**Background**

An automation brand supplies builders of small routers, packing and labelling machines. They need an AC servo motor with its drive, sold as one kit. The motor bolts to the machine; the drive goes in the control cabinet. Customers already own the cable sets. A contract maker of small motors and their electronics builds the kit.

**Goals**

- 1.8 kW class: 6 N m at 3000 rpm, 18 N m peak, 17-bit shaft position.
- Even turning at low speed.
- Shaft loads of 630 N across the middle of the key and 315 N inward thrust. Bearing life of 8,000 h at 3000 rpm under both.
- Settings read and changed at the drive's front.
- 20,000 kits a year, at no more than 170 US dollars each to make.

**Constraints**

- Motor mounting: pilot 95 h7, 5 mm high; four 9 mm holes on a 130 mm circle.
- Shaft: 19 h6, reaching 55 mm from the mounting face; key 6 x 6 x 40; M6 thread in its end, 22 mm deep.
- Motor body: within 125 mm width, 250 mm behind the mounting face and 115 mm above the shaft axis.
- Drive: within 65 mm width, 240 mm height and 210 mm depth, fixed to a flat plate with M4 screws from the front.
- Kit mass: up to 10 kg without cables.
- Supply: three-phase 220 V, 50/60 Hz.
- Air up to 40 °C; winding no hotter than 130 °C at rated load. Motor IP65 against coolant and oil; drive IP20.
- Safety to IEC 61800-5-1, with touchable metal earthed. The machine stops the axis by a contactor and an enable signal. No holding brake.
- Cable ends: YD28 round connectors with four and seven poles at the motor; 44-pole D-sub, six-pole IEEE 1394 and ten-pole 7.5 mm terminal plug at the drive.
- The maker has no automatic line for insulating stator slots, and hand work on each stator must stay short.

The designer's answer:

**What the shaft has to deliver**

At 3000 rpm, 6 N m is 6 x 314 = 1,885 W. The side load acts 32.5 mm outside the mounting face. With bearing centres 12 and 156 mm behind that face, the front bearing carries 630 x 188.5 / 144 = 825 N and the rear one 195 N. These loads and the 250 mm length limit shape the motor.

**Direct drive, with strong magnets**

A 2:1 gear would let a 6000 rpm motor make 3 N m with about half the core, saving 45 mm. The gear stage takes most of that length back, and 5 arc minutes of backlash would be 30 encoder counts. The rotor therefore drives the output directly.

Ferrite magnets are cheaper but have about a third of the remanence of NdFeB. They would need a core near 270 mm long, or about 210 mm if the frame grew to the full 125 mm. The shields, end turns and encoder add 129 mm, so neither fits. I use 24 NdFeB tiles, 3 mm thick, on a 90 mm core. The rotor is 58 mm over its sleeve in a 59 mm bore, a gap of 0.5 mm. Rated torque asks for 6 / (2π x 0.029² x 0.09) = 12.6 kPa of shear in the gap, and peak torque for three times that.

**Eight poles that must not cog**

Twelve slots and eight poles give one short coil per tooth and a cogging period of 15 degrees. The tiles stand in three rows stepped by 5 degrees, which cancels the main cogging component. The step is 20 electrical degrees, so torque falls to (1 + 2 cos 20°) / 3 = 96%. Each row has its own pack of 60 laminations. All packs use the same lamination, keyed by a different one of its three notches, so one die serves them all.

Each coil has 26 turns of 1.12 mm wire, with four coils in series. At 54 g a coil, a phase holds about 24.5 m of wire, or 0.43 ohm cold. At an estimated 1 N m per ampere, rated current is 6 A and copper loss is 3 x 6² x 0.43 = 46 W cold, or about 66 W at 130 °C.

**Slot insulation under the cost ceiling**

Creased film is the thinnest slot liner, but without an inserting line each piece is creased by hand. At an estimated 3 dollars each, twelve liners cost 36 dollars, a fifth of the allowed cost. I cut them from a running polyester section instead, at an estimated 14 cents each. Its least wall is 0.5 mm, twice that of film, and costs an estimated 2 K in the winding. The liners stand 3 mm out of the core at each end.

**A stator that a hot housing tries to release**

The housing is a 6063 extrusion, sawn, bored and tapped. Its corners are notched so that the mounting bolts go in from behind. The stator is 0.09 mm larger than its 100 mm seat. Aluminium grows about 11 millionths per kelvin more than steel, so a rise of 0.09 / (100 x 0.000011) = 82 K removes the grip. The stator therefore goes in wet with retaining compound, and a 4 mm spring pin locks it as well.

**Bearings, shaft and seals**

The front 6204 is held both ways; the rear 6203 slides against a wave washer, so housing growth does not load the pair. Inward thrust passes from the shaft circlip through the front bearing to the bore circlip. With a rating of 12.7 kN and an equivalent load of 0.56 x 825 + 1.75 x 315 = 1,013 N, the front bearing lasts (12,700 / 1,013)³ million turns, or about 10,900 h.

The C45 shaft carries 28 N m under the front bearing, which is 36 MPa on 20 mm. The circlip groove sees 35 MPa in bending and 13 MPa from peak torque. With a notch factor of 3 these become 105 and 39 MPa, together √(105² + 3 x 39²) = 125 MPa, against a bending fatigue strength of roughly 250 MPa. C45 can also be induction hardened under the seal, to at least 45 HRC, which the model does not specify yet and must before release.

The shields are A380 die castings with turned seats. At 20,000 a year the dies pay back, and ribs and pockets come free. A lip seal closes the shaft, O-rings close both spigots, and nitrile gaskets close the cover, the pedestal and the sockets.

**Fitting the drive into 65 mm**

The power and control boards need about 30,600 mm². A board facing the front could have at most 65 x 240 = 15,600 mm², so it would need a second storey. I stand the power and control boards upright in one plane, parallel to the side, with the connectors for the outside cables at their front edges. A small display board plugs on behind the panel.

One die-cast heat sink stands beside them and carries the boards, fan, braking resistor and both mounting tabs. The three bus capacitors reach through a window in its plate, with 4 mm of air round them. The sink also serves as the chassis, so the case can be a single PC-ABS shell that slides on and snaps to it without screws. A folded steel case would need its own joints, screws and insulation. The 60 mm fan draws air through the right side, over nine fins, and out at top and bottom.

**Current, braking and stopping**

The rectified bus stands at 220 x √2 = 311 V, enough for 220 V between motor leads. Rated power at 6 A implies a back EMF of 1,885 / (√3 x 6) = 181 V. Peak torque needs 18 A, a crest of 25 A, or about 27 A with the 4% lost to the stepped rows. The inverter module is rated 30 A and bears 60 A; comparators trip it at 43 A.

Up to 370² / 50 = 2,738 W, the chopper holds the bus under 370 V through a 50 ohm, 40 W resistor. Braking with 18 N m at 3000 rpm returns up to 5,655 W and could burst the 400 V capacitors. The processor therefore limits braking torque, to 2,738 / 314 = 8.7 N m at that speed, and shuts the inverter down at 385 V; stops grow longer. The resistor also needs a thermal cut-out rated for the bus, as repeated braking can overheat it. That need is missed: the cut-out has to break 400 / 50 = 8 A of direct current, and its type, trip temperature and seat on the resistor are still to be worked out. Optocouplers separate the live side from the control side, and they leave inverter and chopper off when the processor is in reset or without supply.

**Leads inside the two units**

Three phase leads pass through a grommet into the pedestal, and an earth lead starts there at one of the pedestal's three screws. The encoder lead makes one loop under its cover. In the drive, the fan, thermistor and resistor plugs belong to three different series, so they cannot be swapped.

**Order of assembly and service**

The wound stator drops into the warm housing against a shoulder, then comes the pin, the pedestal and the power socket. Rotor and front flange go in as one unit, followed by rear shield, encoder and cover. The drive is built on its heat sink: insulating sheet, resistor, thermistor and fan, boards, internal plugs, display board and keymat, then case, warning label and display cover. For service, once the cables are unplugged, releasing four snap tabs frees the case while the sink stays on the cabinet plate. The bus capacitors can still hold up to 0.5 x 0.00117 x 400² = 94 J after braking, a dangerous shock. Two bleed resistors of 100 kilohm on the power board therefore drain them from 400 to 60 V in 50,000 x 0.00117 x ln(400 / 60) = 111 s, or in 222 s if one has failed, and a label on the case's front says to wait 5 minutes. The model below still lacks the braking resistor's cut-out and the hardening under the shaft seal, which hold up its release.

**Check against the brief**

- 6 N m at 3000 rpm and 18 N m peak: the inverter bears both currents, and the back EMF of 181 V stays below the supply; to be tested, as is the speed up to which the full peak is available. Braking at 3000 rpm is held to 8.7 N m; whether the longer stops suit the machines is still to be asked of the buyer.
- 17-bit position: met, 131,072 counts a turn.
- Three-phase 220 V supply: the rectifier is rated 800 V and the bus capacitors 400 V, above the chopper's 370 V, with braking torque limited; to be tested.
- Even low-speed turning: to be tested.
- Short hand work on the stator: the liners need no creasing, but liners and wedges are still slid in by hand; the time is to be tested.
- Shaft loads and 8,000 h: met by calculation, with 125 of roughly 250 MPa at the circlip groove and about 10,900 h at the front bearing, the more heavily loaded one.
- Settings at the front: met, with five digits and five keys.
- 20,000 a year: castings, mouldings and stamped laminations suit it.
- 170 dollars: not costed; parts and labour have to be priced before release. The cut liners, the single rotor lamination and the screwless case serve it.
- Mounting: met, with a 94.98 mm pilot (95 h7), 5 mm high, and four 9 mm holes on 130 mm.
- Shaft: met, reaching 55 mm from the mounting face, the outer 48 mm of it at 18.99 mm (19 h6), with a 6 x 6 x 40 key and an M6 thread 22 mm deep.
- Cable ends: met, with YD28 sockets of four and seven poles, a 44-pole D-sub, a six-pole IEEE 1394 socket and a ten-pole 7.5 mm header.
- Motor size, within 125, 250 and 115 mm: met, at 111.2 mm wide, 219 mm behind the face and 103.6 mm above the axis with the socket capped.
- Drive size, within 65 x 240 x 210 mm: met, at 56.8 x 214 x 188.4 mm, including draft, tabs and connectors.
- M4 fixing from the front: met, by a hole above and a slot below, both 5 mm wide.
- 10 kg: met at an estimated 8.6 kg.
- 40 °C air, 130 °C winding, IP65 and IP20: to be tested. The widest vent is 5 mm.
- IEC 61800-5-1: not met until the cut-out is added; then to be tested.
- Earthed metal: earth screws in housing and heat sink; continuity to be tested.
- Stop by contactor and enable: met, by the machine's contactor in the supply and an enable input on the D-sub. The motor has no holding brake, as asked. There is no separate safe-torque-off input.

The weak spots are choices I accept, except the capacitors' ripple. The thick liners warm the winding. Each bus capacitor carries an estimated 2.3 A of ripple against a rating of 2 A at 105 °C, so its life depends on running cooler than that. An overheated can may vent, so a test at rated load in 40 °C air must show it cool enough for 2.3 A, or a stronger type is needed. A hot stator relies on compound and pin. The fan needs free air on the drive's right, so drives cannot stand wall to wall. The motor sockets are soldered by hand.

design.py (build123d, millimetres) builds the pieces and their assembly, and ends with product, the parts list, where each made piece names the folder of its shop programs. Its other words: bodies: what moves as one, the first standing still; joins: how the copies of a body hold; joints: a tree, each at 0 in the pose drawn; holds_by: the pair that keeps a setting, or hand, or load; loose: taken away before the rest moves; stops: copies that meet at the end of a range; cables: drawn only; order: each copy with the way it comes from, and how far; show: about six seconds of the product at work; stands: false if it is held, hung or bolted down; mounted: what a wall, door or bench holds; in_place: wound, tied or threaded where it sits; yearly: how many are made in a year; spec: the ratings, loads, sizes and flows of such a product; drives: what moves each axis; tools: tool points with their payload. Part 1 of 3:

FILE: design.py
"""AC servo kit: a 110ST motor (1.8 kW, 6 N m, 3000 rpm, 17 bit) and its 220 V drive."""

import math
from functools import cache

from build123d import *


# ---- Motor. Its z is the depth behind the flange face, its y is up.
FLANGE_W, FLANGE_T, FLANGE_R, FLANGE_EDGE = 111.2, 12, 9, 0.5
PILOT_D, PILOT_H = 94.98, 5  # 95 h7, IEC 60072 flange 130/95
MOUNT_PCD, MOUNT_D = 130, 9
DISH_D, DISH_Z, HUB_D, HUB_Z = 86, -1, 58, -4
TIE_R, TIE_ANGLE, TIE_BORE_D, TIE_BORE_H, TIE_EDGE = 56, 58.5, 10.2, 5.8, 0.3  # the M5 screws of both shields
SEAL_D, SEAL_W, SEAL_Z = 40, 7, -3.7  # DIN 3760
SEAL_DISH, SEAL_DISH_DEPTH = (13.2, 18.6), 0.9  # radii, and depth
SEAL_LIP_D, SEAL_LEAD_IN, WEB_Z = 38, (0.35, 1), 2.5
FRONT_BEARING = (20, 47, 14)  # 6204
REAR_BEARING = (17, 40, 12)  # 6203
FRONT_BEARING_Z, FRONT_HUB_D, FRONT_HUB_Z = 5, 54, 25
BORE_CLIP_D, BORE_CLIP_T, BORE_CLIP_SLOT = 49.5, 1.75, 1.85  # DIN 472
SHAFT_CLIP_D, SHAFT_CLIP_T, SHAFT_CLIP_SLOT = 19, 1.2, 1.3  # DIN 471
SPIGOT_H, SPIGOT_PLAY, SPIGOT_WALL = 6, 0.08, 2
CORD, JOINT_CHAMFER = 1.5, 2.1  # each chamfer of the housing squeezes an O-ring by 18% into the root of a spigot
STOCK, LEAD_IN = 0.5, 0.5  # machining stock on die castings; chamfer of seats
OUTER_DRAFT, INNER_DRAFT, CAST_R = 1.5, 3, 0.6  # degrees, and the inside radius, on die castings
POCKETS = ((56, 31.5, 9), (53.6, 21.5, 4.5), (53.6, 68.5, 4.5), (53, 13, 3), (53, 77, 3))  # radius, angle, diameter
FLANGE_POCKETS = (*POCKETS, (55, 43.5, 7), (63.5, 37, 3.5), (63.5, 53, 3.5))
POCKET_H, RIB_T = 9, 3

HOUSING_W, HOUSING_L = 110, 144
ARM_HALF, NOTCH_R = 36, 55  # the corners are notched for the mounting bolts
GROOVE_W, GROOVE_FIRST, GROOVE_PITCH, GROOVE_DEPTHS = 2.6, 11.3, 5, (1.5, 3, 4.5, 2.5, 2.5)
FLANK_GROOVE_W, FLANK_GROOVE_DEPTH, FLANK_GROOVES = 1.7, 1.4, (45, 48.3, 51.6)
EXTRUDED_BORE, STATOR_SEAT_D, REAR_SEAT_D = 97, 100, 98
TIE_THREAD, LEAD_HOLE_D, LEAD_HOLE_Z = 13, 17, 126

SHIELD_Z, SHIELD_T, SHIELD_WEB = FLANGE_T + HOUSING_L, 12, 4.5
REAR_BEARING_Z, REAR_HUB_D, WAVE_H, SHIELD_HOLE_D = 150, 50, 1.9, 22
CREEP_GROOVE_D, CREEP_GROOVE_W = 42.5, 2  # an O-ring keeps the floating outer ring from creeping round
COVER_PILOT_D, COVER_PILOT_H = 72.4, 2.5
MOTOR_L = 219
GASKET_T, GASKET_FITTED = 1, 0.8  # 50 Shore A; the screws of cover and sockets are drawn down to this gap
COVER_Z = SHIELD_Z + SHIELD_T + GASKET_FITTED
COVER_L = MOTOR_L - COVER_Z
COVER_D, COVER_BAND_D, COVER_BAND_H, COVER_MOUTH_D, COVER_END_T = 78, 82, 8, 73, 2.5
COVER_RIB_W, COVER_RIB_ANGLES = 3.4, (-90, -81, -72, -63, -54, -45, -20, -11.5, 11.5, 20, 45, 53)
COVER_BLOCK_W, COVER_BLOCK_L, COVER_BLOCK_Y, COVER_BLOCK_WALL, COVER_BLOCK_ROOF = 42.6, 42, 54.5, 3, 5
COVER_LUG_D, COVER_LUG_PITCH, COVER_DRAFT = 10.6, (76, 48), 1.3
COVER_HAUNCH = (7.3, 4.2)  # keeps the holes of the socket's screws blind

PEDESTAL_Z, PEDESTAL_W, PEDESTAL_H = 119, 41, 23.4
PEDESTAL_WALL, PEDESTAL_FLOOR, PEDESTAL_BOSS_D, PEDESTAL_PAD_D, PEDESTAL_PITCH = 4, 3, 6.6, 8, 22
PEDESTAL_GASKET_W, PEDESTAL_GASKET_WINDOW = 40, (32, 30.4)
GROMMET_HOLE_D, GROMMET_BORE, GROMMET_D, GROMMET_BARB_D, GROMMET_LIP = 12, 8, 16, 13.5, 2
SOCKET_W, SOCKET_T, SOCKET_PITCH, SOCKET_D, SOCKET_H = 38, 3, 30, 30, 22  # YD28 flange socket
SOCKET_HOLE_D, SOCKET_TAIL_D, SOCKET_TAIL, SOCKET_CUP, SOCKET_PIN_R, SOCKET_THREAD = 24, 22, 4, 4.5, 6, 4.4
CAP_D, CAP_H, CAP_T, CAP_BRIM, CAP_TAB, STRAP_W, STRAP_REACH, CAP_RING_T = 33.6, 15.5, 1.6, 0.7, 26, 7, 25.5, 1
EARTH_AT, LUG_D, LUG_T, LUG_REACH, LUG_BARREL = (7, 109), 8, 0.8, 12, (3.9, 5)  # DIN 46234

LAM_T, LAMS, CORE_Z = 0.5, 180, 32
CORE_L = LAM_T * LAMS
CORE_END = CORE_Z + CORE_L
STATOR_D, STATOR_BORE, SLOTS = STATOR_SEAT_D + 0.09, 59, 12  # shrunk into the housing
# A hot housing nearly frees the stator, so it goes in wet with a retaining compound for 180 C, and a pin holds it too.
# Every second pack of laminations lies turned by half a turn, which makes pockets of their notches
PACK, PINNED_PACK, PIN_D, PIN_L, NOTCH_DEPTH = 10, 15, 4, 10, 3
PIN_Z = CORE_Z + (PINNED_PACK + 0.5) * PACK * LAM_T
TOOTH_W, TOOTH_TIP, SLOT_FLOOR, SLOT_MOUTH = 9, 31, 44.3, 3
INSULATOR_D, INSULATOR_T, INSULATOR_WALL, INSULATOR_INNER_H, INSULATOR_OUTER_H = 95, 3, 1.3, 10.5, 4.5
LINER_PROUD, LINER_LIP, WEDGE_T = INSULATOR_T, 2.1, 0.5  # 3 of creepage from wire to steel, at the core's ends and over the teeth's tips
LINER_T = 0.5  # the least wall of a running section; creased film would be half as thick
COIL_IN, COIL_OUT, COIL_GAP, COIL_CROWN = 32.6, 42.4, 0.5, 2
ROTOR_D, POLES, ROTOR_HOLE_D, ROTOR_HOLE_R, KEY_NOTCH = 51, 8, 4, 19.5, (6.04, 2.8)
MAGNET_T, MAGNET_L, MAGNET_ARC, MAGNET_ROWS, GLUE = 3, 29.5, 38, 3, 0.05
POLE_PITCH, ROW_L, ROW_LAMS = 360 / POLES, CORE_L / MAGNET_ROWS, LAMS // MAGNET_ROWS
# The rows of magnets are stepped by a third of the cogging period, which cancels it. Each row has a pack of its own, keyed by another of the lamination's three notches
SKEW = 360 / math.lcm(SLOTS, POLES) / MAGNET_ROWS
ROW_TURNS = [k * (3 * POLE_PITCH - SKEW) for k in (1, 0, -1)]
SLEEVE_T, SLEEVE_PLAY, RING_T, RING_EDGE = 0.3, 0.15, 4, 0.5  # epoxy fills the play over the magnets
SLEEVE_BORE = ROTOR_D + 2 * (GLUE + MAGNET_T + SLEEVE_PLAY)

SHAFT_D, SHAFT_OUT, SHOULDER_L, END_R = 18.99, 55, 2, 1  # 19 h6
KEY_W, KEY_L, KEY_BACK, KEY_ANGLE = 6, 40, 2.5, 130  # DIN 6885 A
KEYWAY_W, KEYWAY_DEPTH, END_THREAD = 5.97, 3.5, 22  # 6 P9, and M6
CORE_SEAT_D, COLLAR_D, COLLAR_L, REAR_NECK_D, ENCODER_NECK_D = 25, 28, 4, 22, 14
CORE_BORE, RING_BORE, CORE_KEY_L = CORE_SEAT_D - 0.02, CORE_SEAT_D - 0.05, 70  # the packs are pressed on one by one; the rings slip on at 150 C
CENTRE_DS = (8, 5)  # DIN 332 D, at the drive end and at the stub
STUB_D, STUB_L, STUB_THREAD, TIGHT = 9, 12, 10, 0.01  # bearing seats are k5
ENCODER_D, ENCODER_L, ENCODER_STAND, ENCODER_PCD, ENCODER_HUB_L, ENCODER_PLATE_T = 40, 26, 3, 48, 20, 0.3
ENCODER_ARM_W, ENCODER_FOOT = 3, (7, 8)
ENCODER_SEAT_Z = SHIELD_Z + SHIELD_T + COVER_PILOT_H
ENCODER_Z = ENCODER_SEAT_Z + ENCODER_STAND
PROTECTOR_D, PROTECTOR_L, PROTECTOR_WALL, PROTECTOR_HUMP_BACK = 21.4, 49, 1.2, 5
PROTECTOR_BORE = SHAFT_D - 0.4  # at its closed end, where it stretches over the shaft

# ---- Drive. Its x runs from the left side, y from the front, z from the bottom.
CASE_W, CASE_H, CASE_D, CASE_WALL, CASE_DRAFT, CASE_CHAMFER, CASE_R = 53, 190, 180, 2, 0.6, 2.5, 1.3
CASE_INNER_R = CASE_WALL / 2
VENT, VENT_ROWS, VENT_PITCH_Z, VENT_PITCH_Y = (2.2, 10), 9, 16.3, 8.6
LEFT_VENTS = ((26.5, 2), (123, 5))  # first column, number of columns
RIGHT_VENTS, GRILLE_RINGS, GRILLE_SPOKE = ((44, 5),), ((11, 16), (17.5, 22.5), (24, 28.5)), 2
END_VENT, END_VENT_X, END_VENT_Y, END_VENT_PITCH, END_VENT_COUNT = (15, 4), (11.5, 41.5), 42, 7, 19
SNAP_W, SNAP_SPAN, SNAP_OUT, SNAP_SLIT, SNAP_WINDOW = 12, 116, 3, 10, (4, 7)
SNAP_CATCH, SNAP_PLAY = 0.8, 0.3
STRIP_X, STRIP_GROOVE, STRIP_GROOVES, STRIP_PITCH = 47.4, (0.8, 0.6), 5, 5.1
PANEL_Y, PANEL_Z, FLAP_T, FLAP_PLAY, SKIRT_Y, SKIRT_Z = 4, 159.5, 1.6, 0.2, 7.5, 165
PIVOT_Y, PIVOT_R, ARM_RECESS_Y, ARM_SLOT_W = 11, 3, 17, 4
PIVOT_PIN_D, PIVOT_PIN_IN = 2.4, 1.2  # how far each pin stands in its eye
PIVOT_PAD_D, PIVOT_PAD_PRESS = 4.6, 0.2  # the arms press these pads on the case, so the cover stays at any angle
CATCH, CATCH_RAMP, CATCH_Y, CATCH_Z, CATCH_RIB = 0.3, 25, 2.1, (161, 165), 1.8  # a nib beside the nail notch clicks into a groove in the cover's edge
PIVOT_Z = CASE_H - PIVOT_R
FLAP_OPEN, FLAP_DRAFT, FINGER_X, FINGER_R, FINGER_H, FINGER_SCOOP = 125, 0.52, 40.5, 4.2, 3, 45
DISPLAY, DISPLAY_AT = (24, 8.6, 6.5), (21.6, 179.8)  # behind the tinted cover
KEYS, KEY_PITCH, KEY_Z, BUTTON_D, BUTTON_OUT, MAT_T, MAT_H, SWITCH_H = 5, 5.8, 170.5, 4, 1.6, 1, 6.6, 2.5
MAT_L, MAT_FOOT_D, MAT_FOOT_PITCH, MAT_PEG_D, MAT_PEG_HOLE, MAT_SQUEEZE, KEY_PLAY = 33.4, 2.6, 30.2, 1.5, 1.4, 0.3, 0.3
DISPLAY_BOARD_Y, DISPLAY_BOARD_X, DISPLAY_BOARD_Z = 11, (4.6, 42.4), (160.4, 185)
DISPLAY_PINS, DISPLAY_PIN, DISPLAY_PIN_HOLE, DISPLAY_BOSS_D = ((8, 164), (39, 179)), (2.3, 5), 2.4, 3.8  # two tapered pins in the case centre the board as the case slides on
DSUB_AT, DSUB_POSTS, DSUB_FLANGE, DSUB_SHELL, DSUB_OUT = (12.7, 129.5), 47.04, (53, 12.5), (38.4, 7.9), 7  # shell size B, DIN 41652
DSUB_HOLE_Y = 8.15  # its board locks
CN2_Z, CN2, CN2_OPENING, CN2_EARS = 90.7, (7.6, 12.5, 16), (15.2, 10.6), (20.8, 5.8)  # IEEE 1394, six poles
HEADER_Z, HEADER_PITCH, HEADER_POLES, HEADER_H, HEADER_DEPTH, HEADER_PIN_Y = 42.5, 7.5, 10, 9, 12, 10.3
HEADER_L, HEADER_LATCH, HEADER_LATCH_SPAN, HEADER_KEY = HEADER_PITCH * HEADER_POLES, (3.4, 1.4), 52.5, (30, 2)
LAMP_AT, LAMP_WINDOW, LAMP_Y = (5.5, 50.6), (3.6, 1.8), 18
LABEL_AT, LABEL, LABEL_T = (36, 42.5), (18, 50), 0.2  # on the case's front, beside the power header
BOARD_X, BOARD_T, BOARD_FRONT, BOARD_REAR, BOARD_Z = 19.5, 1.6, 3.2, 175, (4, 186)
BOARD_BACK = BOARD_X + BOARD_T
BOARD_SPLIT, BOARD_GAP, LINK_Z, LINK_POLES, DISPLAY_POLES = (80, 83), 2, 146, 10, 3
CONTROL_NOTCH, SOCKET_RELIEF = (DISPLAY_BOARD_Y + BOARD_T, 157), (2.5, 11)  # the display board plugs onto the control board, whose edge takes the push of the keys
POWER_POSTS = ((22, 9), (22, 57.5), (109, 9), (169, 9), (89, 180), (169, 180))  # the first is joined to PE
CONTROL_POSTS = ((24, 91), (24, 180), (72, 91), (72, 180))  # the first earths the ground plane and the sockets' shells
POST_D, POST_THREAD, ACCESS_D = 6.4, 7.3, 6.6
SEAT_X, PLATE_X, PLATE_T, PLATE_FRONT, PLATE_Z = 28.1, 28.6, 4, 17.5, (2.5, 187.5)
FIN_X = PLATE_X + PLATE_T
FAN_AT, FAN_X, FAN_W, FAN_T, FAN_PITCH, FAN_HOLE_D, FAN_POST_D = (145, 95), 38.8, 60, 10, 50, 4.3, 7.8
FINS, FIN_PITCH, FIN_ROOT, FIN_TOP, FIN_LOW, FIN_DRAFT = 9, FAN_PITCH / 7, 3.1, 51, 37, 2.1  # the fan's posts stand on the second and the last
FIN_Y = FAN_AT[0] - FAN_PITCH / 2 - FIN_PITCH
BACK_Y, BACK_X, BACK_PLAY = (178, CASE_D + SNAP_OUT), (0.4, 52.6), 0.3
TAB_W, TAB_OUT, TAB_SLOT, TAB_X = 14, 12, 5, (10.5, 42.5)
TAB_SCREW_OUT = 7.5  # an M4 washer clears the case; the drive hangs by a closed hole in the upper tab
MODULE_AT, MODULE, MODULE_SCREWS, MODULE_ROWS = (142, 34), (22, 44.4, 5.4), 39.5, 25.23  # SDIP-25L
MODULE_POWER_PINS = (20.5, 15.8, 11.1, 6.4, -0.1, -6.6, -11.3, -16, -20.7)
MODULE_SIGNAL_PINS = (20.75, 18.4, 14.8, 12.45, 10.1, 6.5, 4.15, 0.55, -1.8, -4.15, -7.75, -10.1, -13.7, -16.05, -18.4, -20.75)
BRIDGE_AT, BRIDGE, BRIDGE_PIN_Y, BRIDGE_SCREW_Y = (132.5, 83.75), (25, 35, 5.5), 116, 134  # GUFP
BUS_CAP, BUS_CAPS_AT, BUS_CAPS_R, CAP_PINS, CAP_AIR = (35, 25), (69, 40.2), 21.2, 10, 4  # three cans, and the air between them and the earthed heat sink
FUSE_AT, FUSE_PINS, FUSE_HOLE_D = (112, 62), 22.5, 2.7  # the bus fuse's holder for 16 A, by its rear pin
BLEED_AT, BLEED, BLEED_PINS, BLEED_STAND = ((158, 75), (158, 85)), (3.9, 10), 15, 3  # two, so that the bus still drains if one fails
SUPPLY_AT, SUPPLY_W, SUPPLY_H, SUPPLY_RELIEF = (159, 121.5), 27.4, 18.7, 0.7  # the 12 V module; the case's wall is thinner beside it, which leaves 1 of air
RESISTOR_AT, RESISTOR, RESISTOR_SCREWS, RESISTOR_SEAT, RESISTOR_EAR_T = (43, 133.5), (30, 80, 13), 92, 2, 1.2
PROBE_AT, PLUG_WINDOWS = (104, 74), (((90, 106), (124, 156)), ((27.5, 55), (33, 59)))
SINK_EARTH_AT, SINK_EARTH_SEAT, LUG_PAD_D, SEAT_BOSS_X = (25, 71), 3, 10.5, 38.2
EARTH_TAB_AT, EARTH_TAB, EARTH_TAB_PINS = (14.9, 8.75), (0.8, 6.3, 10.5), 5.08  # DIN 46244
FAN_PLUG_AT, PROBE_PLUG_AT, RESISTOR_PLUG_AT = (98, 147), (98, 137), (34, 50)
PROBE_PLUG, FAN_PLUG, POWER_PLUG = (2, 5, 6.6), (2.5, 5.8, 7), (7.5, 8.6, 11)  # pitch, width, height: three series, so that no two can be swapped
SHEET_T = 0.5

# ---- Where the two units stand. The drive's lower tab is the lowest point.
BASE_Z, DRIVE_AT = TAB_OUT, (-119, 46)
MOTOR = Plane((0, 0, BASE_Z + FLANGE_W / 2), x_dir=(-1, 0, 0), z_dir=(0, 1, 0)).location
DRIVE = Pos(*DRIVE_AT, BASE_Z)

TAP_DRILL = {3: 2.5, 4: 3.3, 5: 4.2, 6: 5}
PITCH = {3: 0.5, 4: 0.7, 5: 0.8, 6: 1}
CLEARANCE = {3: 3.4, 4: 4.5, 5: 5.5}
LOW = (Align.CENTER, Align.CENTER, Align.MIN)
HIGH = (Align.CENTER, Align.CENTER, Align.MAX)
LEFT, RIGHT, FRONT, REAR, DOWN, UP = [-1, 0, 0], [1, 0, 0], [0, -1, 0], [0, 1, 0], [0, 0, -1], [0, 0, 1]


def slope(degrees):
    return math.tan(math.radians(degrees))


def polar(radius, degrees):
    return radius * math.cos(math.radians(degrees)), radius * math.sin(math.radians(degrees))


def corners(across, along):
    return [(i * across / 2, j * along / 2) for i, j in ((1, 1), (-1, 1), (-1, -1), (1, -1))]


def outline(points, plane=Plane.XY):
    with BuildSketch(plane) as sketch:
        with BuildLine():
            Polyline(*points, close=True)
        make_face()
    return sketch.sketch


def section(points):
    """A half section (radius, z), to be revolved about z."""
    return outline(points, Plane.XZ)


def panel(plane, across, up, radius=0):
    """A rectangle on a plane, between two values of each coordinate."""
    with BuildSketch(plane) as sketch:
        with Locations((sum(across) / 2, sum(up) / 2)):
            size = abs(across[1] - across[0]), abs(up[1] - up[0])
            RectangleRounded(*size, radius) if radius else Rectangle(*size)
    return sketch.sketch


def discs(plane, places, d):
    with BuildSketch(plane) as sketch:
        with Locations(*places):
            Circle(d / 2)
    return sketch.sketch


def drafted(sketch, length, heading, degrees):
    """A sketch extruded along a heading with draft, in true planes and cones."""
    plane = Plane(sketch.faces()[0])
    with BuildPart() as prism:
        extrude([plane.to_local_coords(face) for face in sketch.faces()], length, taper=degrees)
        if prism.part.center().Z * plane.z_dir.dot(Vector(heading)) < 0:
            mirror(about=Plane.XY, mode=Mode.REPLACE)
    return plane.location * prism.part


def inside_corners(part):
    """The edges where two faces meet in a hollow corner."""
    normals, hollow = {}, ShapeList()
    for face in part.faces():
        for edge in face.edges():
            normal = face.normal_at(edge @ 0.5)
            if edge in normals and normal.cross(normals[edge]).dot(edge % 0.5) < -0.1:
                hollow.append(edge)
            normals[edge] = normal
    return hollow


def about(middle, size):
    return middle - size / 2, middle + size / 2


def drilled_depth(size, thread):
    return thread + 2 * PITCH[size]


def tapped_hole(size, thread):
    """A blind tapped hole, from z = 0 down, with its drill point."""
    core, depth = TAP_DRILL[size] / 2, drilled_depth(size, thread)
    with BuildPart() as hole:
        revolve(section([(0, 0), (size / 2, 0), (size / 2, -thread), (core, -thread), (core, -depth), (0, -depth - core * slope(31))]), Axis.Z)
    return hole.part


def facing_front(z):
    return Plane((0, 0, z), x_dir=(1, 0, 0), z_dir=(0, 0, -1))


TIES = [polar(TIE_R, TIE_ANGLE + 90 * k) for k in range(4)]
MOUNTS = [polar(MOUNT_PCD / 2, 45 + 90 * k) for k in range(4)]
COVER_LUGS = corners(*COVER_LUG_PITCH)
SOCKET_SCREWS = corners(SOCKET_PITCH, SOCKET_PITCH)
ENCODER_SCREWS = [(side * ENCODER_PCD / 2, 0) for side in (1, -1)]
PEDESTAL_SCREWS = [*[(x, PEDESTAL_Z) for x in about(0, PEDESTAL_PITCH)], EARTH_AT]  # x and depth; the last holds the earth lug


# ================================================================ motor: housing and shields
def tie_counterbore(edge=0):
    """Cored from z = 0 down, through the stock; a cone on the core pin leaves its mouth chamfered after facing."""
    with BuildPart() as bore:
        revolve(section([(0, 1), (TIE_BORE_D / 2 + 0.07, 1), (TIE_BORE_D / 2 - 0.4, -TIE_BORE_H), (0, -TIE_BORE_H)]), Axis.Z)
        if edge:
            with Locations((0, 0, STOCK)):
                Cone(TIE_BORE_D / 2 - STOCK, TIE_BORE_D / 2 + edge + STOCK, edge + 2 * STOCK, align=HIGH)
    return bore.part


def corner_pockets(pockets):
    """Core pins that thin a shield's four corners, from z = 0 down."""
    with BuildPart() as pins:
        for radius, angle, d in pockets:
            with PolarLocations(radius, 4, angle):
                Cone(d / 2 - POCKET_H * slope(INNER_DRAFT + 0.3), d / 2, POCKET_H, align=HIGH)
    return pins.part


FLANGE_PARTING = FLANGE_T + STOCK
FRONT_SPIGOT_D = STATOR_SEAT_D - SPIGOT_PLAY
FRONT_CLIP_Z = FRONT_BEARING_Z + FRONT_BEARING[2]


@cache
def front_flange_casting():
    rim, top = FRONT_SPIGOT_D / 2 - SPIGOT_WALL, FLANGE_T + SPIGOT_H
    seat = FRONT_BEARING[1] / 2 - STOCK
    with BuildPart() as casting:
        with BuildSketch(Plane.XY.offset(FLANGE_PARTING)):
            RectangleRounded(FLANGE_W, FLANGE_W, FLANGE_R)
        extrude(amount=-(FLANGE_PARTING + STOCK), taper=OUTER_DRAFT)
        chamfer(casting.edges().group_by(Axis.Z)[0], STOCK + FLANGE_EDGE)
        revolve(section([(0, -PILOT_H), (PILOT_D / 2 + STOCK, -PILOT_H), (PILOT_D / 2 + STOCK + 0.3, 0), (FRONT_SPIGOT_D / 2 + STOCK + 0.3, FLANGE_T), (FRONT_SPIGOT_D / 2 + STOCK, top), (0, top)]), Axis.Z)
        revolve(section([(HUB_D / 2, HUB_Z), (0, HUB_Z), (0, -PILOT_H), (DISH_D / 2, -PILOT_H), (DISH_D / 2 - 0.6, DISH_Z - 0.8), (DISH_D / 2 - 1.4, DISH_Z), (HUB_D / 2 + 1.6, DISH_Z), (HUB_D / 2 + 0.8, DISH_Z - 0.8)]), Axis.Z, mode=Mode.SUBTRACT)
        revolve(section([(0, WEB_Z), (rim - 2, WEB_Z), (rim - 0.7, WEB_Z + 1.4), (rim, top), (0, top)]), Axis.Z, mode=Mode.SUBTRACT)
        revolve(section([(0, WEB_Z), (FRONT_HUB_D / 2 + 1.6, WEB_Z), (FRONT_HUB_D / 2 + 0.8, WEB_Z + 0.8), (FRONT_HUB_D / 2, FRONT_HUB_Z), (0, FRONT_HUB_Z)]), Axis.Z)
        with BuildSketch(Plane.XY.offset(WEB_Z)):  # ribs
            with PolarLocations((FRONT_HUB_D / 2 + rim) / 2, 8, 22.5):
                Rectangle(rim - FRONT_HUB_D / 2 + 3, RIB_T + 0.8)
        extrude(amount=FLANGE_T - WEB_Z - 1, taper=INNER_DRAFT + 1)
        revolve(section([(0, HUB_Z), (SEAL_D / 2 - 0.3, HUB_Z), (SEAL_D / 2 - 0.8, SEAL_Z + SEAL_W - STOCK), (SEAL_LIP_D / 2 - STOCK, SEAL_Z + SEAL_W - STOCK), (SEAL_LIP_D / 2 - STOCK - 0.2, FRONT_BEARING_Z + STOCK),
                         (seat - 0.6, FRONT_BEARING_Z + STOCK), (seat + 0.2, FRONT_HUB_Z), (0, FRONT_HUB_Z)]), Axis.Z, mode=Mode.SUBTRACT)
        with Locations(*[Location((x, y, 0), (180, 0, 0)) for x, y in TIES]):
            add(tie_counterbore(TIE_EDGE), mode=Mode.SUBTRACT)
        with Locations((0, 0, FLANGE_PARTING)):
            add(corner_pockets(FLANGE_POCKETS), mode=Mode.SUBTRACT)
        with Locations(*[(x, y, FLANGE_PARTING) for x, y in MOUNTS]):  # cored leads for the drill
            Cone(MOUNT_D / 2 - 1.1, MOUNT_D / 2 - 0.4, FLANGE_T - 2, align=HIGH, mode=Mode.SUBTRACT)
        fillet(inside_corners(casting.part), CAST_R)
    return casting.part


CORNER_R = FLANGE_W * 0.71
FLANGE_FACE = [(PILOT_D / 2 - LEAD_IN, -PILOT_H), (PILOT_D / 2, -PILOT_H + LEAD_IN), (PILOT_D / 2, 0), (CORNER_R, 0)]
FLANGE_BACK = [(FRONT_SPIGOT_D / 2 - LEAD_IN, FLANGE_T + SPIGOT_H), (FRONT_SPIGOT_D / 2, FLANGE_T + SPIGOT_H - LEAD_IN), (FRONT_SPIGOT_D / 2, FLANGE_T), (CORNER_R, FLANGE_T)]
SEAL_BORE = [(SEAL_D / 2 + SEAL_LEAD_IN[0], HUB_Z), (SEAL_D / 2, HUB_Z + SEAL_LEAD_IN[1]), (SEAL_D / 2, SEAL_Z + SEAL_W), (SEAL_LIP_D / 2, SEAL_Z + SEAL_W)]
FRONT_BEARING_BORE = [(FRONT_BEARING[1] / 2 + LEAD_IN, FRONT_HUB_Z), (FRONT_BEARING[1] / 2, FRONT_HUB_Z - LEAD_IN), (FRONT_BEARING[1] / 2, FRONT_BEARING_Z), (SEAL_LIP_D / 2, FRONT_BEARING_Z)]


def make_front_flange():
    with BuildPart() as flange:
        add(front_flange_casting())
        for cut in (FLANGE_FACE, FLANGE_BACK):
            revolve(section([*cut, (CORNER_R, cut[0][1])]), Axis.Z, mode=Mode.SUBTRACT)
        revolve(section([(0, HUB_Z), *SEAL_BORE, *FRONT_BEARING_BORE[::-1], (0, FRONT_HUB_Z)]), Axis.Z, mode=Mode.SUBTRACT)
        with Locations((0, 0, FRONT_CLIP_Z)):
            Cylinder(BORE_CLIP_D / 2, BORE_CLIP_SLOT, align=LOW, mode=Mode.SUBTRACT)
        with Locations(*MOUNTS):
            Hole(MOUNT_D / 2)
            Cone(MOUNT_D / 2 + FLANGE_EDGE, MOUNT_D / 2, FLANGE_EDGE, align=LOW, mode=Mode.SUBTRACT)
        with Locations(*TIES):
            Hole(CLEARANCE[5] / 2)
        chamfer(flange.faces().filter_by(Plane.XY).filter_by_position(Axis.Z, FLANGE_T, FLANGE_T)[0].outer_wire().edges(), FLANGE_EDGE)
    return flange.part


def cross_outline(width, arm, notch, radius):
    """The motor's square with its four corner notches."""
    with BuildSketch() as cross:
        Rectangle(width, 2 * arm)
        Rectangle(2 * arm, width)
        Circle(notch - 0.1)
        fillet(cross.vertices(), radius)
    return cross.sketch


@cache
def housing_profile():
    half = HOUSING_W / 2
    with BuildSketch() as profile:
        add(cross_outline(HOUSING_W, ARM_HALF, NOTCH_R, 0.9))
        for turn in (0, 90, 180, 270):
            with Locations(Rot(0, 0, turn)):
                for k, depth in enumerate(GROOVE_DEPTHS):
                    if turn != 90 or k > 2:  # the top stays flat under the pedestal
                        with Locations(*[(half, side * (GROOVE_FIRST + k * GROOVE_PITCH)) for side in (1, -1)]):
                            RectangleRounded(2 * depth, GROOVE_W, 0.8, mode=Mode.SUBTRACT)
                with Locations(*[(x, side * ARM_HALF) for x in FLANK_GROOVES for side in (1, -1)]):
                    SlotOverall(2 * FLANK_GROOVE_DEPTH, FLANK_GROOVE_W, rotation=90, mode=Mode.SUBTRACT)
        Circle(EXTRUDED_BORE / 2, mode=Mode.SUBTRACT)
    return profile.sketch


STATOR_STOP = CORE_END - FLANGE_T
HOUSING_BORE = [(STATOR_SEAT_D / 2 + JOINT_CHAMFER, 0), (STATOR_SEAT_D / 2, JOINT_CHAMFER), (STATOR_SEAT_D / 2, STATOR_STOP),
                (REAR_SEAT_D / 2, STATOR_STOP), (REAR_SEAT_D / 2, HOUSING_L - JOINT_CHAMFER), (REAR_SEAT_D / 2 + JOINT_CHAMFER, HOUSING_L)]


def make_housing():
    with BuildPart() as housing:
        extrude(housing_profile(), HOUSING_L, dir=(0, 0, 1))
        revolve(section([(0, 0), *HOUSING_BORE, (0, HOUSING_L)]), Axis.Z, mode=Mode.SUBTRACT)
        with Locations(*[Location((x, y, 0), (180, 0, 0)) for x, y in TIES], *[(x, y, HOUSING_L) for x, y in TIES]):
            add(tapped_hole(5, TIE_THREAD), mode=Mode.SUBTRACT)
        with BuildSketch(Plane.XZ.offset(-HOUSING_W / 2)):  # all inside the pedestal's gasket
            for d, places in ((LEAD_HOLE_D, [(0, LEAD_HOLE_Z)]), (PIN_D, [(0, PIN_Z)]), (4, PEDESTAL_SCREWS)):
                with Locations(*[(x, depth - FLANGE_T) for x, depth in places]):
                    Circle(d / 2)
        extrude(amount=HOUSING_W / 4, mode=Mode.SUBTRACT)
    return housing.part


REAR_SPIGOT_D = REAR_SEAT_D - SPIGOT_PLAY
REAR_HUB_Z = REAR_BEARING_Z - SHIELD_Z - 1
WAVE_SEAT_Z = REAR_BEARING_Z - SHIELD_Z + REAR_BEARING[2] + WAVE_H
CREEP_Z = REAR_BEARING_Z - SHIELD_Z + REAR_BEARING[2] / 2
SHIELD_TOP = SHIELD_T + COVER_PILOT_H
COVER_THREAD, ENCODER_THREAD = 8.5, 6.5


@cache
def rear_shield_casting():
    rim, web, seat = REAR_SPIGOT_D / 2 - SPIGOT_WALL, SHIELD_T - SHIELD_WEB, REAR_BEARING[1] / 2 - STOCK
    with BuildPart() as casting:
        with BuildSketch(Plane.XY.offset(-STOCK)):
            add(cross_outline(FLANGE_W, ARM_HALF + 0.6, NOTCH_R + 0.5, 2))
        extrude(amount=SHIELD_T + 2 * STOCK, taper=OUTER_DRAFT)
        revolve(section([(0, -SPIGOT_H), (REAR_SPIGOT_D / 2 + STOCK, -SPIGOT_H), (REAR_SPIGOT_D / 2 + STOCK + 0.3, 0), (COVER_PILOT_D / 2 + STOCK + 0.2, SHIELD_T), (COVER_PILOT_D / 2 + STOCK, SHIELD_TOP + STOCK), (0, SHIELD_TOP + STOCK)]), Axis.Z)
        revolve(section([(0, -SPIGOT_H), (rim, -SPIGOT_H), (rim - 0.6, web - 1.4), (rim - 2, web), (COVER_PILOT_D / 2 - 2, web), (COVER_PILOT_D / 2 - 4.5, web + COVER_PILOT_H), (0, web + COVER_PILOT_H)]), Axis.Z, mode=Mode.SUBTRACT)
        revolve(section([(0, REAR_HUB_Z), (REAR_HUB_D / 2, REAR_HUB_Z), (REAR_HUB_D / 2 + 0.8, web + 1.1), (REAR_HUB_D / 2 + 2.2, web + COVER_PILOT_H), (0, web + COVER_PILOT_H)]), Axis.Z)
        with PolarLocations((REAR_HUB_D / 2 + rim) / 2, 6):
            add(drafted(panel(Plane.XY.offset(web + COVER_PILOT_H), about(0, rim - REAR_HUB_D / 2 + 3), about(0, RIB_T + 1)), web, DOWN, INNER_DRAFT + 1))
        with Locations(*[(x, y, web + 1) for x, y in COVER_LUGS]):
            Cone(3.7, 4.3, web + 1 + STOCK, align=HIGH)
        revolve(section([(0, REAR_HUB_Z), (seat + 0.2, REAR_HUB_Z), (seat - 0.5, WAVE_SEAT_Z - STOCK), (SHIELD_HOLE_D / 2 - 0.4, WAVE_SEAT_Z - STOCK), (SHIELD_HOLE_D / 2 - 0.9, SHIELD_TOP + STOCK), (0, SHIELD_TOP + STOCK)]), Axis.Z, mode=Mode.SUBTRACT)
        with Locations(*[(x, y, SHIELD_T) for x, y in TIES]):
            add(tie_counterbore(), mode=Mode.SUBTRACT)
        add(corner_pockets(POCKETS).mirror(Plane.XY.offset(-STOCK / 2)), mode=Mode.SUBTRACT)
        fillet(inside_corners(casting.part), CAST_R)
    return casting.part


SHIELD_R = 68
SHIELD_FRONT = [(REAR_SPIGOT_D / 2 - LEAD_IN, -SPIGOT_H), (REAR_SPIGOT_D / 2, -SPIGOT_H + LEAD_IN), (REAR_SPIGOT_D / 2, 0), (SHIELD_R, 0)]
SHIELD_BACK = [(COVER_PILOT_D / 2 - LEAD_IN, SHIELD_TOP), (COVER_PILOT_D / 2, SHIELD_TOP - LEAD_IN), (COVER_PILOT_D / 2, SHIELD_T), (SHIELD_R, SHIELD_T)]
REAR_SEAT_R = REAR_BEARING[1] / 2 + 0.01  # G6: the outer ring slides
REAR_BEARING_BORE = [(REAR_SEAT_R + LEAD_IN, REAR_HUB_Z), (REAR_SEAT_R, REAR_HUB_Z + LEAD_IN), (REAR_SEAT_R, WAVE_SEAT_Z), (SHIELD_HOLE_D / 2, WAVE_SEAT_Z), (SHIELD_HOLE_D / 2, SHIELD_TOP)]


def make_rear_shield():
    with BuildPart() as shield:
        add(rear_shield_casting())
        revolve(section([*SHIELD_FRONT, (SHIELD_R, -SPIGOT_H)]), Axis.Z, mode=Mode.SUBTRACT)
        revolve(section([(0, SHIELD_TOP), *SHIELD_BACK, (SHIELD_R, SHIELD_TOP + 1), (0, SHIELD_TOP + 1)]), Axis.Z, mode=Mode.SUBTRACT)
        revolve(section([(0, REAR_HUB_Z), *REAR_BEARING_BORE, (0, SHIELD_TOP)]), Axis.Z, mode=Mode.SUBTRACT)
        with Locations((0, 0, CREEP_Z)):
            Cylinder(CREEP_GROOVE_D / 2, CREEP_GROOVE_W, mode=Mode.SUBTRACT)
        with Locations(*TIES):
            Hole(CLEARANCE[5] / 2)
        with Locations(*[(x, y, SHIELD_T) for x, y in COVER_LUGS]):
            add(tapped_hole(4, COVER_THREAD), mode=Mode.SUBTRACT)
        with Locations(*[(x, y, SHIELD_TOP) for x, y in ENCODER_SCREWS]):
            add(tapped_hole(3, ENCODER_THREAD), mode=Mode.SUBTRACT)
    return shield.part


COVER_STOCK = 1.4  # on the socket's seat, at the mouth


def cover_footprint(top):
    with BuildSketch() as foot:
        Circle(COVER_BAND_D / 2)
        Rectangle(COVER_BLOCK_W, top, align=(Align.CENTER, Align.MIN))
        for x, y in COVER_LUGS:
            SlotCenterPoint((0.9 * x, 0.9 * y), (x, y), COVER_LUG_D)
        fillet(foot.vertices().filter_by(lambda v: math.hypot(v.X, v.Y) < COVER_BAND_D / 2 + 0.1 or v.Y > top - 0.1), 2)
    return foot.sketch


def cover_pocket():
    half, roof = COVER_BLOCK_W / 2 - COVER_BLOCK_WALL, COVER_BLOCK_Y - COVER_BLOCK_ROOF
    side = [(half, 0), (half, roof - COVER_HAUNCH[1]), (half - COVER_HAUNCH[0], roof)]
    with BuildSketch() as pocket:
        add(outline(side + [(-x, y) for x, y in side[::-1]]))
        fillet(pocket.vertices(), 2)
    return pocket.sketch


@cache
def encoder_cover_casting():
    mouth, lean = Plane.XY.offset(-STOCK), slope(COVER_DRAFT)
    with BuildPart() as casting:
        with BuildSketch(mouth):
            add(cover_footprint(COVER_BLOCK_Y - 2))
        extrude(amount=COVER_BAND_H + STOCK, taper=2)
        with Locations(mouth.location):
            Cone(COVER_D / 2, COVER_D / 2 - (COVER_L + STOCK) * lean, COVER_L + STOCK, align=LOW)
        fillet(casting.edges().group_by(Axis.Z)[-1], 1.5)
        extrude(panel(mouth, about(0, COVER_BLOCK_W + 0.2), (20, COVER_BLOCK_Y + COVER_STOCK), 2), COVER_BLOCK_L + STOCK, taper=COVER_DRAFT)
        with BuildSketch(Plane.XY.offset(COVER_BAND_H)):
            for turn in {*COVER_RIB_ANGLES, *((-180 - a) if a < 0 else 180 - a for a in COVER_RIB_ANGLES)}:
                with PolarLocations(COVER_D / 2 - 0.9, 1, turn):
                    Rectangle(5, COVER_RIB_W)
            with PolarLocations(COVER_D / 2 - 1.9, 2):
                Rectangle(6, 9)
        extrude(amount=COVER_BLOCK_L - COVER_BAND_H, taper=COVER_DRAFT)
        with BuildPart(mode=Mode.SUBTRACT) as room:
            with Locations(mouth.location):
                Cone(COVER_MOUTH_D / 2, COVER_MOUTH_D / 2 - (COVER_L - COVER_END_T + STOCK) * lean, COVER_L - COVER_END_T + STOCK, align=LOW)
            fillet(room.edges().group_by(Axis.Z)[-1], 1.5)
        with BuildSketch(mouth):
            add(cover_pocket())
        extrude(amount=COVER_BLOCK_L - COVER_END_T + STOCK, taper=1.6, mode=Mode.SUBTRACT)
        fillet(inside_corners(casting.part).filter_by(lambda edge: edge.bounding_box().size.Z > COVER_BAND_H + 2), CAST_R)
    return casting.part


def make_encoder_cover():
    with BuildPart() as cover:
        add(encoder_cover_casting())
        split(bisect_by=Plane.XY)
        split(bisect_by=Plane.XZ.offset(-COVER_BLOCK_Y))
        with Locations(*COVER_LUGS):
            Hole(CLEARANCE[4] / 2)
        with BuildSketch(Plane.XZ.offset(-COVER_BLOCK_Y)):
            with Locations((0, COVER_BLOCK_L / 2)):
                Circle(SOCKET_HOLE_D / 2)
        extrude(amount=COVER_BLOCK_ROOF + 3, mode=Mode.SUBTRACT)
        with Locations(*[Location((x, COVER_BLOCK_Y, COVER_BLOCK_L / 2 + z), (-90, 0, 0)) for x, z in SOCKET_SCREWS]):
            add(tapped_hole(3, SOCKET_THREAD), mode=Mode.SUBTRACT)
    return cover.part


def make_cover_gasket():
    with BuildPart() as gasket:
        with BuildSketch():
            add(cover_footprint(COVER_BLOCK_Y))
            Circle(COVER_MOUTH_D / 2, mode=Mode.SUBTRACT)
            add(cover_pocket(), mode=Mode.SUBTRACT)
            with Locations(*COVER_LUGS):
                Circle(CLEARANCE[4] / 2, mode=Mode.SUBTRACT)
        extrude(amount=GASKET_T)
    return gasket.part


PEDESTAL_STOCK = 1
PEDESTAL_TOP = PEDESTAL_H + PEDESTAL_STOCK
PEDESTAL_PADS = [(x, PEDESTAL_Z - depth) for x, depth in PEDESTAL_SCREWS]
PEDESTAL_HOLES = [*PEDESTAL_PADS, (0, PEDESTAL_Z - PIN_Z)]  # the stator's pin stands up into the last


@cache
def pedestal_casting():
    """A cup. Its pads stand on the bare housing: they earth it, and set the gasket's squeeze."""
    rim, deep = Plane.XY.offset(PEDESTAL_TOP), PEDESTAL_TOP - PEDESTAL_FLOOR
    with BuildPart() as casting:
        add(drafted(panel(rim, *[about(0, PEDESTAL_W)] * 2, 2.5), PEDESTAL_TOP, DOWN, 1.1))
        add(drafted(panel(rim, *[about(0, PEDESTAL_W - 2 * PEDESTAL_WALL)] * 2, 2), deep, DOWN, 2.2), mode=Mode.SUBTRACT)
        with Locations(*[(x, y, PEDESTAL_TOP) for x, y in SOCKET_SCREWS]):
            Cone(PEDESTAL_BOSS_D / 2 + deep * slope(2.2), PEDESTAL_BOSS_D / 2, deep, align=HIGH)
        with Locations((0, PEDESTAL_Z - LEAD_HOLE_Z)):
            Cone(GROMMET_HOLE_D / 2, GROMMET_HOLE_D / 2 + 0.3, PEDESTAL_FLOOR, align=LOW, mode=Mode.SUBTRACT)
        add(drafted(discs(Plane.XY, PEDESTAL_PADS, PEDESTAL_PAD_D), GASKET_FITTED, DOWN, 10))
        fillet(inside_corners(casting.part), CAST_R)
    return casting.part


def make_pedestal():
    with BuildPart() as pedestal:
        add(pedestal_casting())
        split(bisect_by=Plane.XY.offset(PEDESTAL_H), keep=Keep.BOTTOM)
        with Locations(*PEDESTAL_HOLES):
            Hole(CLEARANCE[4] / 2)
        with Locations(*[(x, y, PEDESTAL_H) for x, y in SOCKET_SCREWS]):
            add(tapped_hole(3, SOCKET_THREAD), mode=Mode.SUBTRACT)
    return pedestal.part


def make_pedestal_gasket():
    with BuildPart() as gasket:
        with BuildSketch():
            RectangleRounded(PEDESTAL_GASKET_W, PEDESTAL_GASKET_W, 2)
            RectangleRounded(*PEDESTAL_GASKET_WINDOW, 3, mode=Mode.SUBTRACT)
        extrude(amount=GASKET_T)
    return gasket.part


def make_grommet():
    with BuildPart() as grommet:
        with Locations((0, 0, PEDESTAL_FLOOR)):
            Cylinder(GROMMET_D / 2, GROMMET_LIP, align=LOW)
        fillet(grommet.edges().group_by(Axis.Z)[-1], 0.6 * GROMMET_LIP)
        Cone(GROMMET_HOLE_D / 2 - 0.5, GROMMET_BARB_D / 2, GROMMET_LIP, align=HIGH)
        Cylinder(GROMMET_HOLE_D / 2, PEDESTAL_FLOOR, align=LOW)
        Hole(GROMMET_BORE / 2)
    return grommet.part


def make_socket_gasket():
    with BuildPart() as gasket:
        with BuildSketch():
            RectangleRounded(SOCKET_W + 1.6, SOCKET_W + 1.6, 4)
            Circle(SOCKET_HOLE_D / 2, mode=Mode.SUBTRACT)
            with Locations(*SOCKET_SCREWS):
                Circle(CLEARANCE[3] / 2, mode=Mode.SUBTRACT)
        extrude(amount=GASKET_T)
    return gasket.part


def socket_pins(poles):
    return [polar(SOCKET_PIN_R, 90 + 360 * k / (poles - poles % 2)) for k in range(poles - poles % 2)] + [(0, 0)] * (poles % 2)


def make_socket(poles):
    pin = 2.4 if poles == 4 else 1.5
    with BuildPart() as socket:
        with BuildSketch():
            RectangleRounded(SOCKET_W, SOCKET_W, 3.5)
            with Locations(*SOCKET_SCREWS):
                Circle(CLEARANCE[3] / 2, mode=Mode.SUBTRACT)
        extrude(amount=SOCKET_T)
        Cylinder(SOCKET_D / 2, SOCKET_H, align=LOW)
        chamfer(socket.edges().group_by(Axis.Z)[-1], 0.8)
        Cylinder(SOCKET_TAIL_D / 2, SOCKET_TAIL, align=HIGH)
        with BuildSketch(Plane.XY.offset(SOCKET_H)):
            Circle(SOCKET_D / 2 - 2.5)
            with Locations((0, SOCKET_D / 2 - 2.5)):
                Rectangle(3, 3, mode=Mode.SUBTRACT)  # key
        extrude(amount=-14, mode=Mode.SUBTRACT)
        with BuildSketch(Plane.XY.offset(-SOCKET_TAIL - SOCKET_CUP)):
            with Locations(*socket_pins(poles)):
                Circle(pin / 2)
        extrude(amount=SOCKET_TAIL + SOCKET_CUP + SOCKET_H - 4)
    return socket.part


CAP_TOP = SOCKET_H - SOCKET_T + CAP_T
CAP_BORE = SOCKET_D - 0.9  # it grips the barrel


def make_socket_cap():
    """With its pull tab, its strap and the ring that keeps it on the socket; z = 0 lies on the socket's flange."""
    root = CAP_D / 2 - 0.5
    with BuildPart() as cap:
        with Locations((0, 0, CAP_TOP)):
            Cylinder(CAP_D / 2, CAP_H, align=HIGH)
        with BuildSketch(Plane.XY.offset(CAP_TOP - CAP_T)):
            Circle(CAP_D / 2 + CAP_BRIM)
            with Locations((CAP_D / 2 - 2, 0)):
                SlotOverall(2 * (CAP_TAB - CAP_D / 2 + 2), 12)
        extrude(amount=CAP_T)
        Cylinder(CAP_D / 2 + 0.4, CAP_RING_T, align=LOW)
        with BuildSketch(Plane.XZ):
            for inset, mode in ((0, Mode.ADD), (CAP_RING_T, Mode.SUBTRACT)):
                with Locations((-root, CAP_TOP / 2)):
                    RectangleRounded(2 * (STRAP_REACH - root - inset), CAP_TOP - 2 * inset, 7.5 - inset, mode=mode)
            add(panel(Plane.XY, (-root + 0.5, 0), (-1, CAP_TOP + 1)), mode=Mode.SUBTRACT)
        extrude(amount=STRAP_W / 2, both=True)
        Cylinder(CAP_BORE / 2, CAP_TOP - CAP_T, align=LOW, mode=Mode.SUBTRACT)
    return cap.part


def make_earth_lug():
    d, length = LUG_BARREL
    with BuildPart() as lug:
        with BuildSketch():
            Circle(LUG_D / 2)
            Rectangle(LUG_REACH - 1, d - 1, align=(Align.MIN, Align.CENTER))
            Circle(2.15, mode=Mode.SUBTRACT)
        extrude(amount=LUG_T)
        with Locations(Location((LUG_REACH, 0, d / 2 + 0.1), (0, 90, 0))):
            Cylinder(d / 2, length, align=HIGH)
    return lug.part


# ================================================================ motor: stator and rotor
HALF_SLOT = 180 / SLOTS
MOUTH_R = (TOOTH_TIP - SLOT_MOUTH / 2 * polar(1, HALF_SLOT)[1]) / polar(1, HALF_SLOT)[0]  # where the teeth's tips meet the mouth


def slot_flank(x, inset=0):
    """Half the width of the slot that lies along +x."""
    return x * slope(HALF_SLOT) - (TOOTH_W / 2 + inset) / polar(1, HALF_SLOT)[0]


def both_sides(side):
    return side + [(x, -y) for x, y in side[::-1]]


def slot_outline():
    c, s = polar(1, HALF_SLOT)
    tip = TOOTH_TIP * c + TOOTH_W / 2 * s
    with BuildSketch() as slot:
        add(outline(both_sides([(STATOR_BORE / 2 - 2, SLOT_MOUTH / 2), (MOUTH_R, SLOT_MOUTH / 2), (tip, slot_flank(tip)), (SLOT_FLOOR, slot_flank(SLOT_FLOOR))])))
        fillet(slot.vertices().filter_by(lambda v: abs(v.Y) > SLOT_MOUTH), 0.4)
    return slot.sketch


def stator_outline(outside, bore):
    """A tooth lies on each axis."""
    with BuildSketch() as plate:
        Circle(outside / 2)
        Circle(bore / 2, mode=Mode.SUBTRACT)
        with PolarLocations(0, SLOTS, HALF_SLOT):
            add(slot_outline(), mode=Mode.SUBTRACT)
    return plate.sketch


NOTCH_FLOOR = STATOR_D / 2 - NOTCH_DEPTH


def stator_notch():
    return panel(Plane.XY, about(0, PIN_D), (NOTCH_FLOOR, STATOR_D / 2 + 1), 0.3)


def make_stator_lamination():
    with BuildPart() as lamination:
        with BuildSketch():
            add(stator_outline(STATOR_D, STATOR_BORE))
            add(stator_notch(), mode=Mode.SUBTRACT)
        extrude(amount=LAM_T, dir=(0, 0, 1))
    return lamination.part


def make_stator_pin():
    wall, taper, slit = 0.8, 0.75, 0.48
    with BuildPart() as pin:
        Cylinder(PIN_D / 2, PIN_L, align=LOW)
        chamfer(pin.edges().filter_by(GeomType.CIRCLE), taper, wall / 2)
        Hole(PIN_D / 2 - wall)
        Box(PIN_D, slit, PIN_L, align=(Align.MIN, Align.CENTER, Align.MIN), mode=Mode.SUBTRACT)
    return pin.part

def make_end_insulator():
    inner, outer = STATOR_BORE / 2 + 0.2, INSULATOR_D / 2
    with BuildPart() as insulator:
        extrude(stator_outline(INSULATOR_D, 2 * inner), INSULATOR_T, dir=(0, 0, 1))
        with BuildSketch(Plane.XY.offset(INSULATOR_T)):
            with PolarLocations(TOOTH_TIP - 0.15, SLOTS):  # a horn on each tooth keeps the coil out of the bore
                Rectangle(INSULATOR_WALL + 0.5, TOOTH_W - 1)
        extrude(amount=INSULATOR_INNER_H - INSULATOR_T, taper=1.5)
        revolve(section([(outer - INSULATOR_WALL - 0.3, INSULATOR_T), (outer, INSULATOR_T), (outer - 0.1, INSULATOR_OUTER_H), (outer - INSULATOR_WALL, INSULATOR_OUTER_H)]), Axis.Z)
        fillet(inside_corners(insulator.part).filter_by(Plane.XY), 0.35)
    return insulator.part


LINER_L = CORE_L + 2 * LINER_PROUD
LINER_BEND = 0.25  # inside radius


def liner_path(inset):
    """From the back of one tooth's tip, round the slot, to the back of the next."""
    c, s = polar(1, HALF_SLOT)
    lip = [((TOOTH_TIP + inset) * c + aside * s, (TOOTH_TIP + inset) * s - aside * c) for aside in (TOOTH_W / 2 + LINER_LIP, TOOTH_W / 2 + inset)]
    return both_sides([*lip, (SLOT_FLOOR - inset, slot_flank(SLOT_FLOOR - inset, inset))])


def make_slot_liner():
    with BuildPart() as liner:
        with BuildSketch():
            with BuildLine():
                FilletPolyline(*liner_path(0), radius=LINER_BEND + LINER_T)
                FilletPolyline(*liner_path(LINER_T), radius=LINER_BEND)
                for end in (0, -1):
                    Line(liner_path(0)[end], liner_path(LINER_T)[end])
            make_face()
        extrude(amount=LINER_L, dir=(0, 0, 1))
    return liner.part


WEDGE_R = liner_path(LINER_T)[0][0]  # it lies on the liner's lips
WEDGE_W = 2 * slot_flank(WEDGE_R, LINER_T)


def make_slot_wedge():
    with BuildPart() as wedge:
        with BuildSketch():
            RectangleRounded(LINER_L, WEDGE_W, 1)
        extrude(amount=WEDGE_T)
    return wedge.part


COIL_WINDOW = (TOOTH_W + 2 * LINER_T, CORE_L + 2 * INSULATOR_T)


def coil_half_width(radius):
    return radius * slope(HALF_SLOT) - COIL_GAP


def coil_half_length(radius):
    return COIL_WINDOW[1] / 2 + coil_half_width(radius) - COIL_WINDOW[0] / 2 + COIL_CROWN


def make_coil():
    """Round the tooth that lies along +x."""
    with BuildPart() as coil:
        for radius in (COIL_IN, COIL_OUT):
            with BuildSketch(Plane.YZ.offset(radius)):
                RectangleRounded(2 * coil_half_width(radius), 2 * coil_half_length(radius), coil_half_width(radius) - 1.5)
        loft(ruled=True)
        Box(2 * STATOR_D, *COIL_WINDOW, mode=Mode.SUBTRACT)
    return coil.part


def make_rotor_lamination():
    with BuildPart() as lamination:
        with BuildSketch():
            Circle(ROTOR_D / 2)
            with PolarLocations(ROTOR_D / 2, POLES, 180 / POLES):  # nibs that space the magnets
                RectangleRounded(2, 2.8, 0.4)
            with PolarLocations(ROTOR_HOLE_R, POLES):
                Circle(ROTOR_HOLE_D / 2, mode=Mode.SUBTRACT)
            Circle(CORE_BORE / 2, mode=Mode.SUBTRACT)
            with Locations(*[Rot(0, 0, -turn) * Pos(CORE_SEAT_D / 2, 0) for turn in ROW_TURNS]):
                RectangleRounded(2 * KEY_NOTCH[1], KEY_NOTCH[0], 0.3, mode=Mode.SUBTRACT)
        extrude(amount=LAM_T)
    return lamination.part


def make_magnet():
    inner = ROTOR_D / 2 + GLUE
    with BuildPart() as magnet:
        with BuildSketch(Plane.XZ.rotated((0, 0, -MAGNET_ARC / 2))):
            with Locations((inner, 0)):
                Rectangle(MAGNET_T, MAGNET_L, align=(Align.MIN, Align.CENTER))
        revolve(axis=Axis.Z, revolution_arc=MAGNET_ARC)
    return magnet.part


SLEEVE_L = CORE_L + 2 * RING_T - 2


def make_magnet_sleeve():
    with BuildPart() as sleeve:
        with BuildSketch():
            Circle(SLEEVE_BORE / 2 + SLEEVE_T)
            Circle(SLEEVE_BORE / 2, mode=Mode.SUBTRACT)
        extrude(amount=SLEEVE_L)
    return sleeve.part


RING_D = SLEEVE_BORE - 4 * GLUE  # a little over the magnets, so that its chamfer leads the sleeve past their edges


def make_balance_ring():
    with BuildPart() as ring:
        with BuildSketch():
            Circle(RING_D / 2)
            Circle(RING_BORE / 2, mode=Mode.SUBTRACT)
        extrude(amount=RING_T)
        chamfer(ring.edges().filter_by(GeomType.CIRCLE), RING_EDGE)
    return ring.part


SHAFT_END = ENCODER_Z + STUB_L
COLLAR_Z = CORE_END + RING_T
KEY_MID = -SHAFT_OUT + KEY_BACK + KEY_L / 2
FRONT_SEAT_D, REAR_JOURNAL_D = FRONT_BEARING[0] + TIGHT, REAR_BEARING[0] + TIGHT
# Diameter and depth at which each step begins, from either end toward the collar.
FRONT_STEPS = ((SHAFT_D, -SHAFT_OUT), (FRONT_SEAT_D, -PILOT_H - SHOULDER_L), (CORE_SEAT_D, FRONT_CLIP_Z), (COLLAR_D, COLLAR_Z))
REAR_STEPS = ((STUB_D - TIGHT, SHAFT_END), (ENCODER_NECK_D, ENCODER_Z), (REAR_JOURNAL_D, REAR_BEARING_Z + REAR_BEARING[2] + 1), (REAR_NECK_D, REAR_BEARING_Z), (COLLAR_D, COLLAR_Z + COLLAR_L))
KEYWAYS = ((SHAFT_D, KEY_MID, KEY_L), (CORE_SEAT_D, CORE_Z + CORE_L / 2, CORE_KEY_L))  # diameter, middle and length


def stepped(steps, way):
    """The outline of steps that grow along z (way 1) or against it, each with its lead-in but for the drive end."""
    points, edge = [], 0.4
    for k, (d, z) in enumerate(steps):
        points += [(steps[k - 1][0] / 2, z)] * (k > 0) + ([(d / 2, z)] if z == -SHAFT_OUT else [(d / 2 - edge, z), (d / 2, z + way * edge)])
    return points


def make_shaft():
    with BuildPart() as shaft:
        revolve(section([(0, -SHAFT_OUT), *stepped(FRONT_STEPS, 1), *stepped(REAR_STEPS, -1)[::-1], (0, SHAFT_END)]), Axis.Z)
        fillet(shaft.edges().filter_by(GeomType.CIRCLE).sort_by(Axis.Z)[0], END_R)
        revolve(panel(Plane.XZ, (SHAFT_CLIP_D / 2, FRONT_SEAT_D), (FRONT_BEARING_Z - SHAFT_CLIP_SLOT, FRONT_BEARING_Z)), Axis.Z, mode=Mode.SUBTRACT)
        for d, middle, length in KEYWAYS:
            with BuildSketch(Plane.YZ.offset(d / 2 - KEYWAY_DEPTH)):
                with Locations((0, middle)):
                    SlotOverall(length, KEYWAY_W, rotation=90)
        extrude(amount=KEY_W, mode=Mode.SUBTRACT)
        with Locations(facing_front(-SHAFT_OUT).location):
            add(tapped_hole(6, END_THREAD), mode=Mode.SUBTRACT)
            Cone(0, CENTRE_DS[0] / 2, CENTRE_DS[0] / 2 / slope(30), align=HIGH, mode=Mode.SUBTRACT)
        with Locations((0, 0, SHAFT_END)):
            add(tapped_hole(4, STUB_THREAD), mode=Mode.SUBTRACT)
            Cone(0, CENTRE_DS[1] / 2, CENTRE_DS[1] / 2 / slope(30), align=HIGH, mode=Mode.SUBTRACT)
    return shaft.part


def make_key(length, forcing_hole=False):
    with BuildPart() as key:
        with BuildSketch():
            SlotOverall(length, KEY_W)
        extrude(amount=KEY_W)
        chamfer(key.edges().filter_by(Plane.XY), 0.3)
        if forcing_hole:
            with Locations((length / 2 - 6, 0)):
                Hole(3 / 2)
    return key.part


PROTECTOR_DRAFT = 0.6
KEY_TOP = SHAFT_D / 2 - KEYWAY_DEPTH + KEY_W
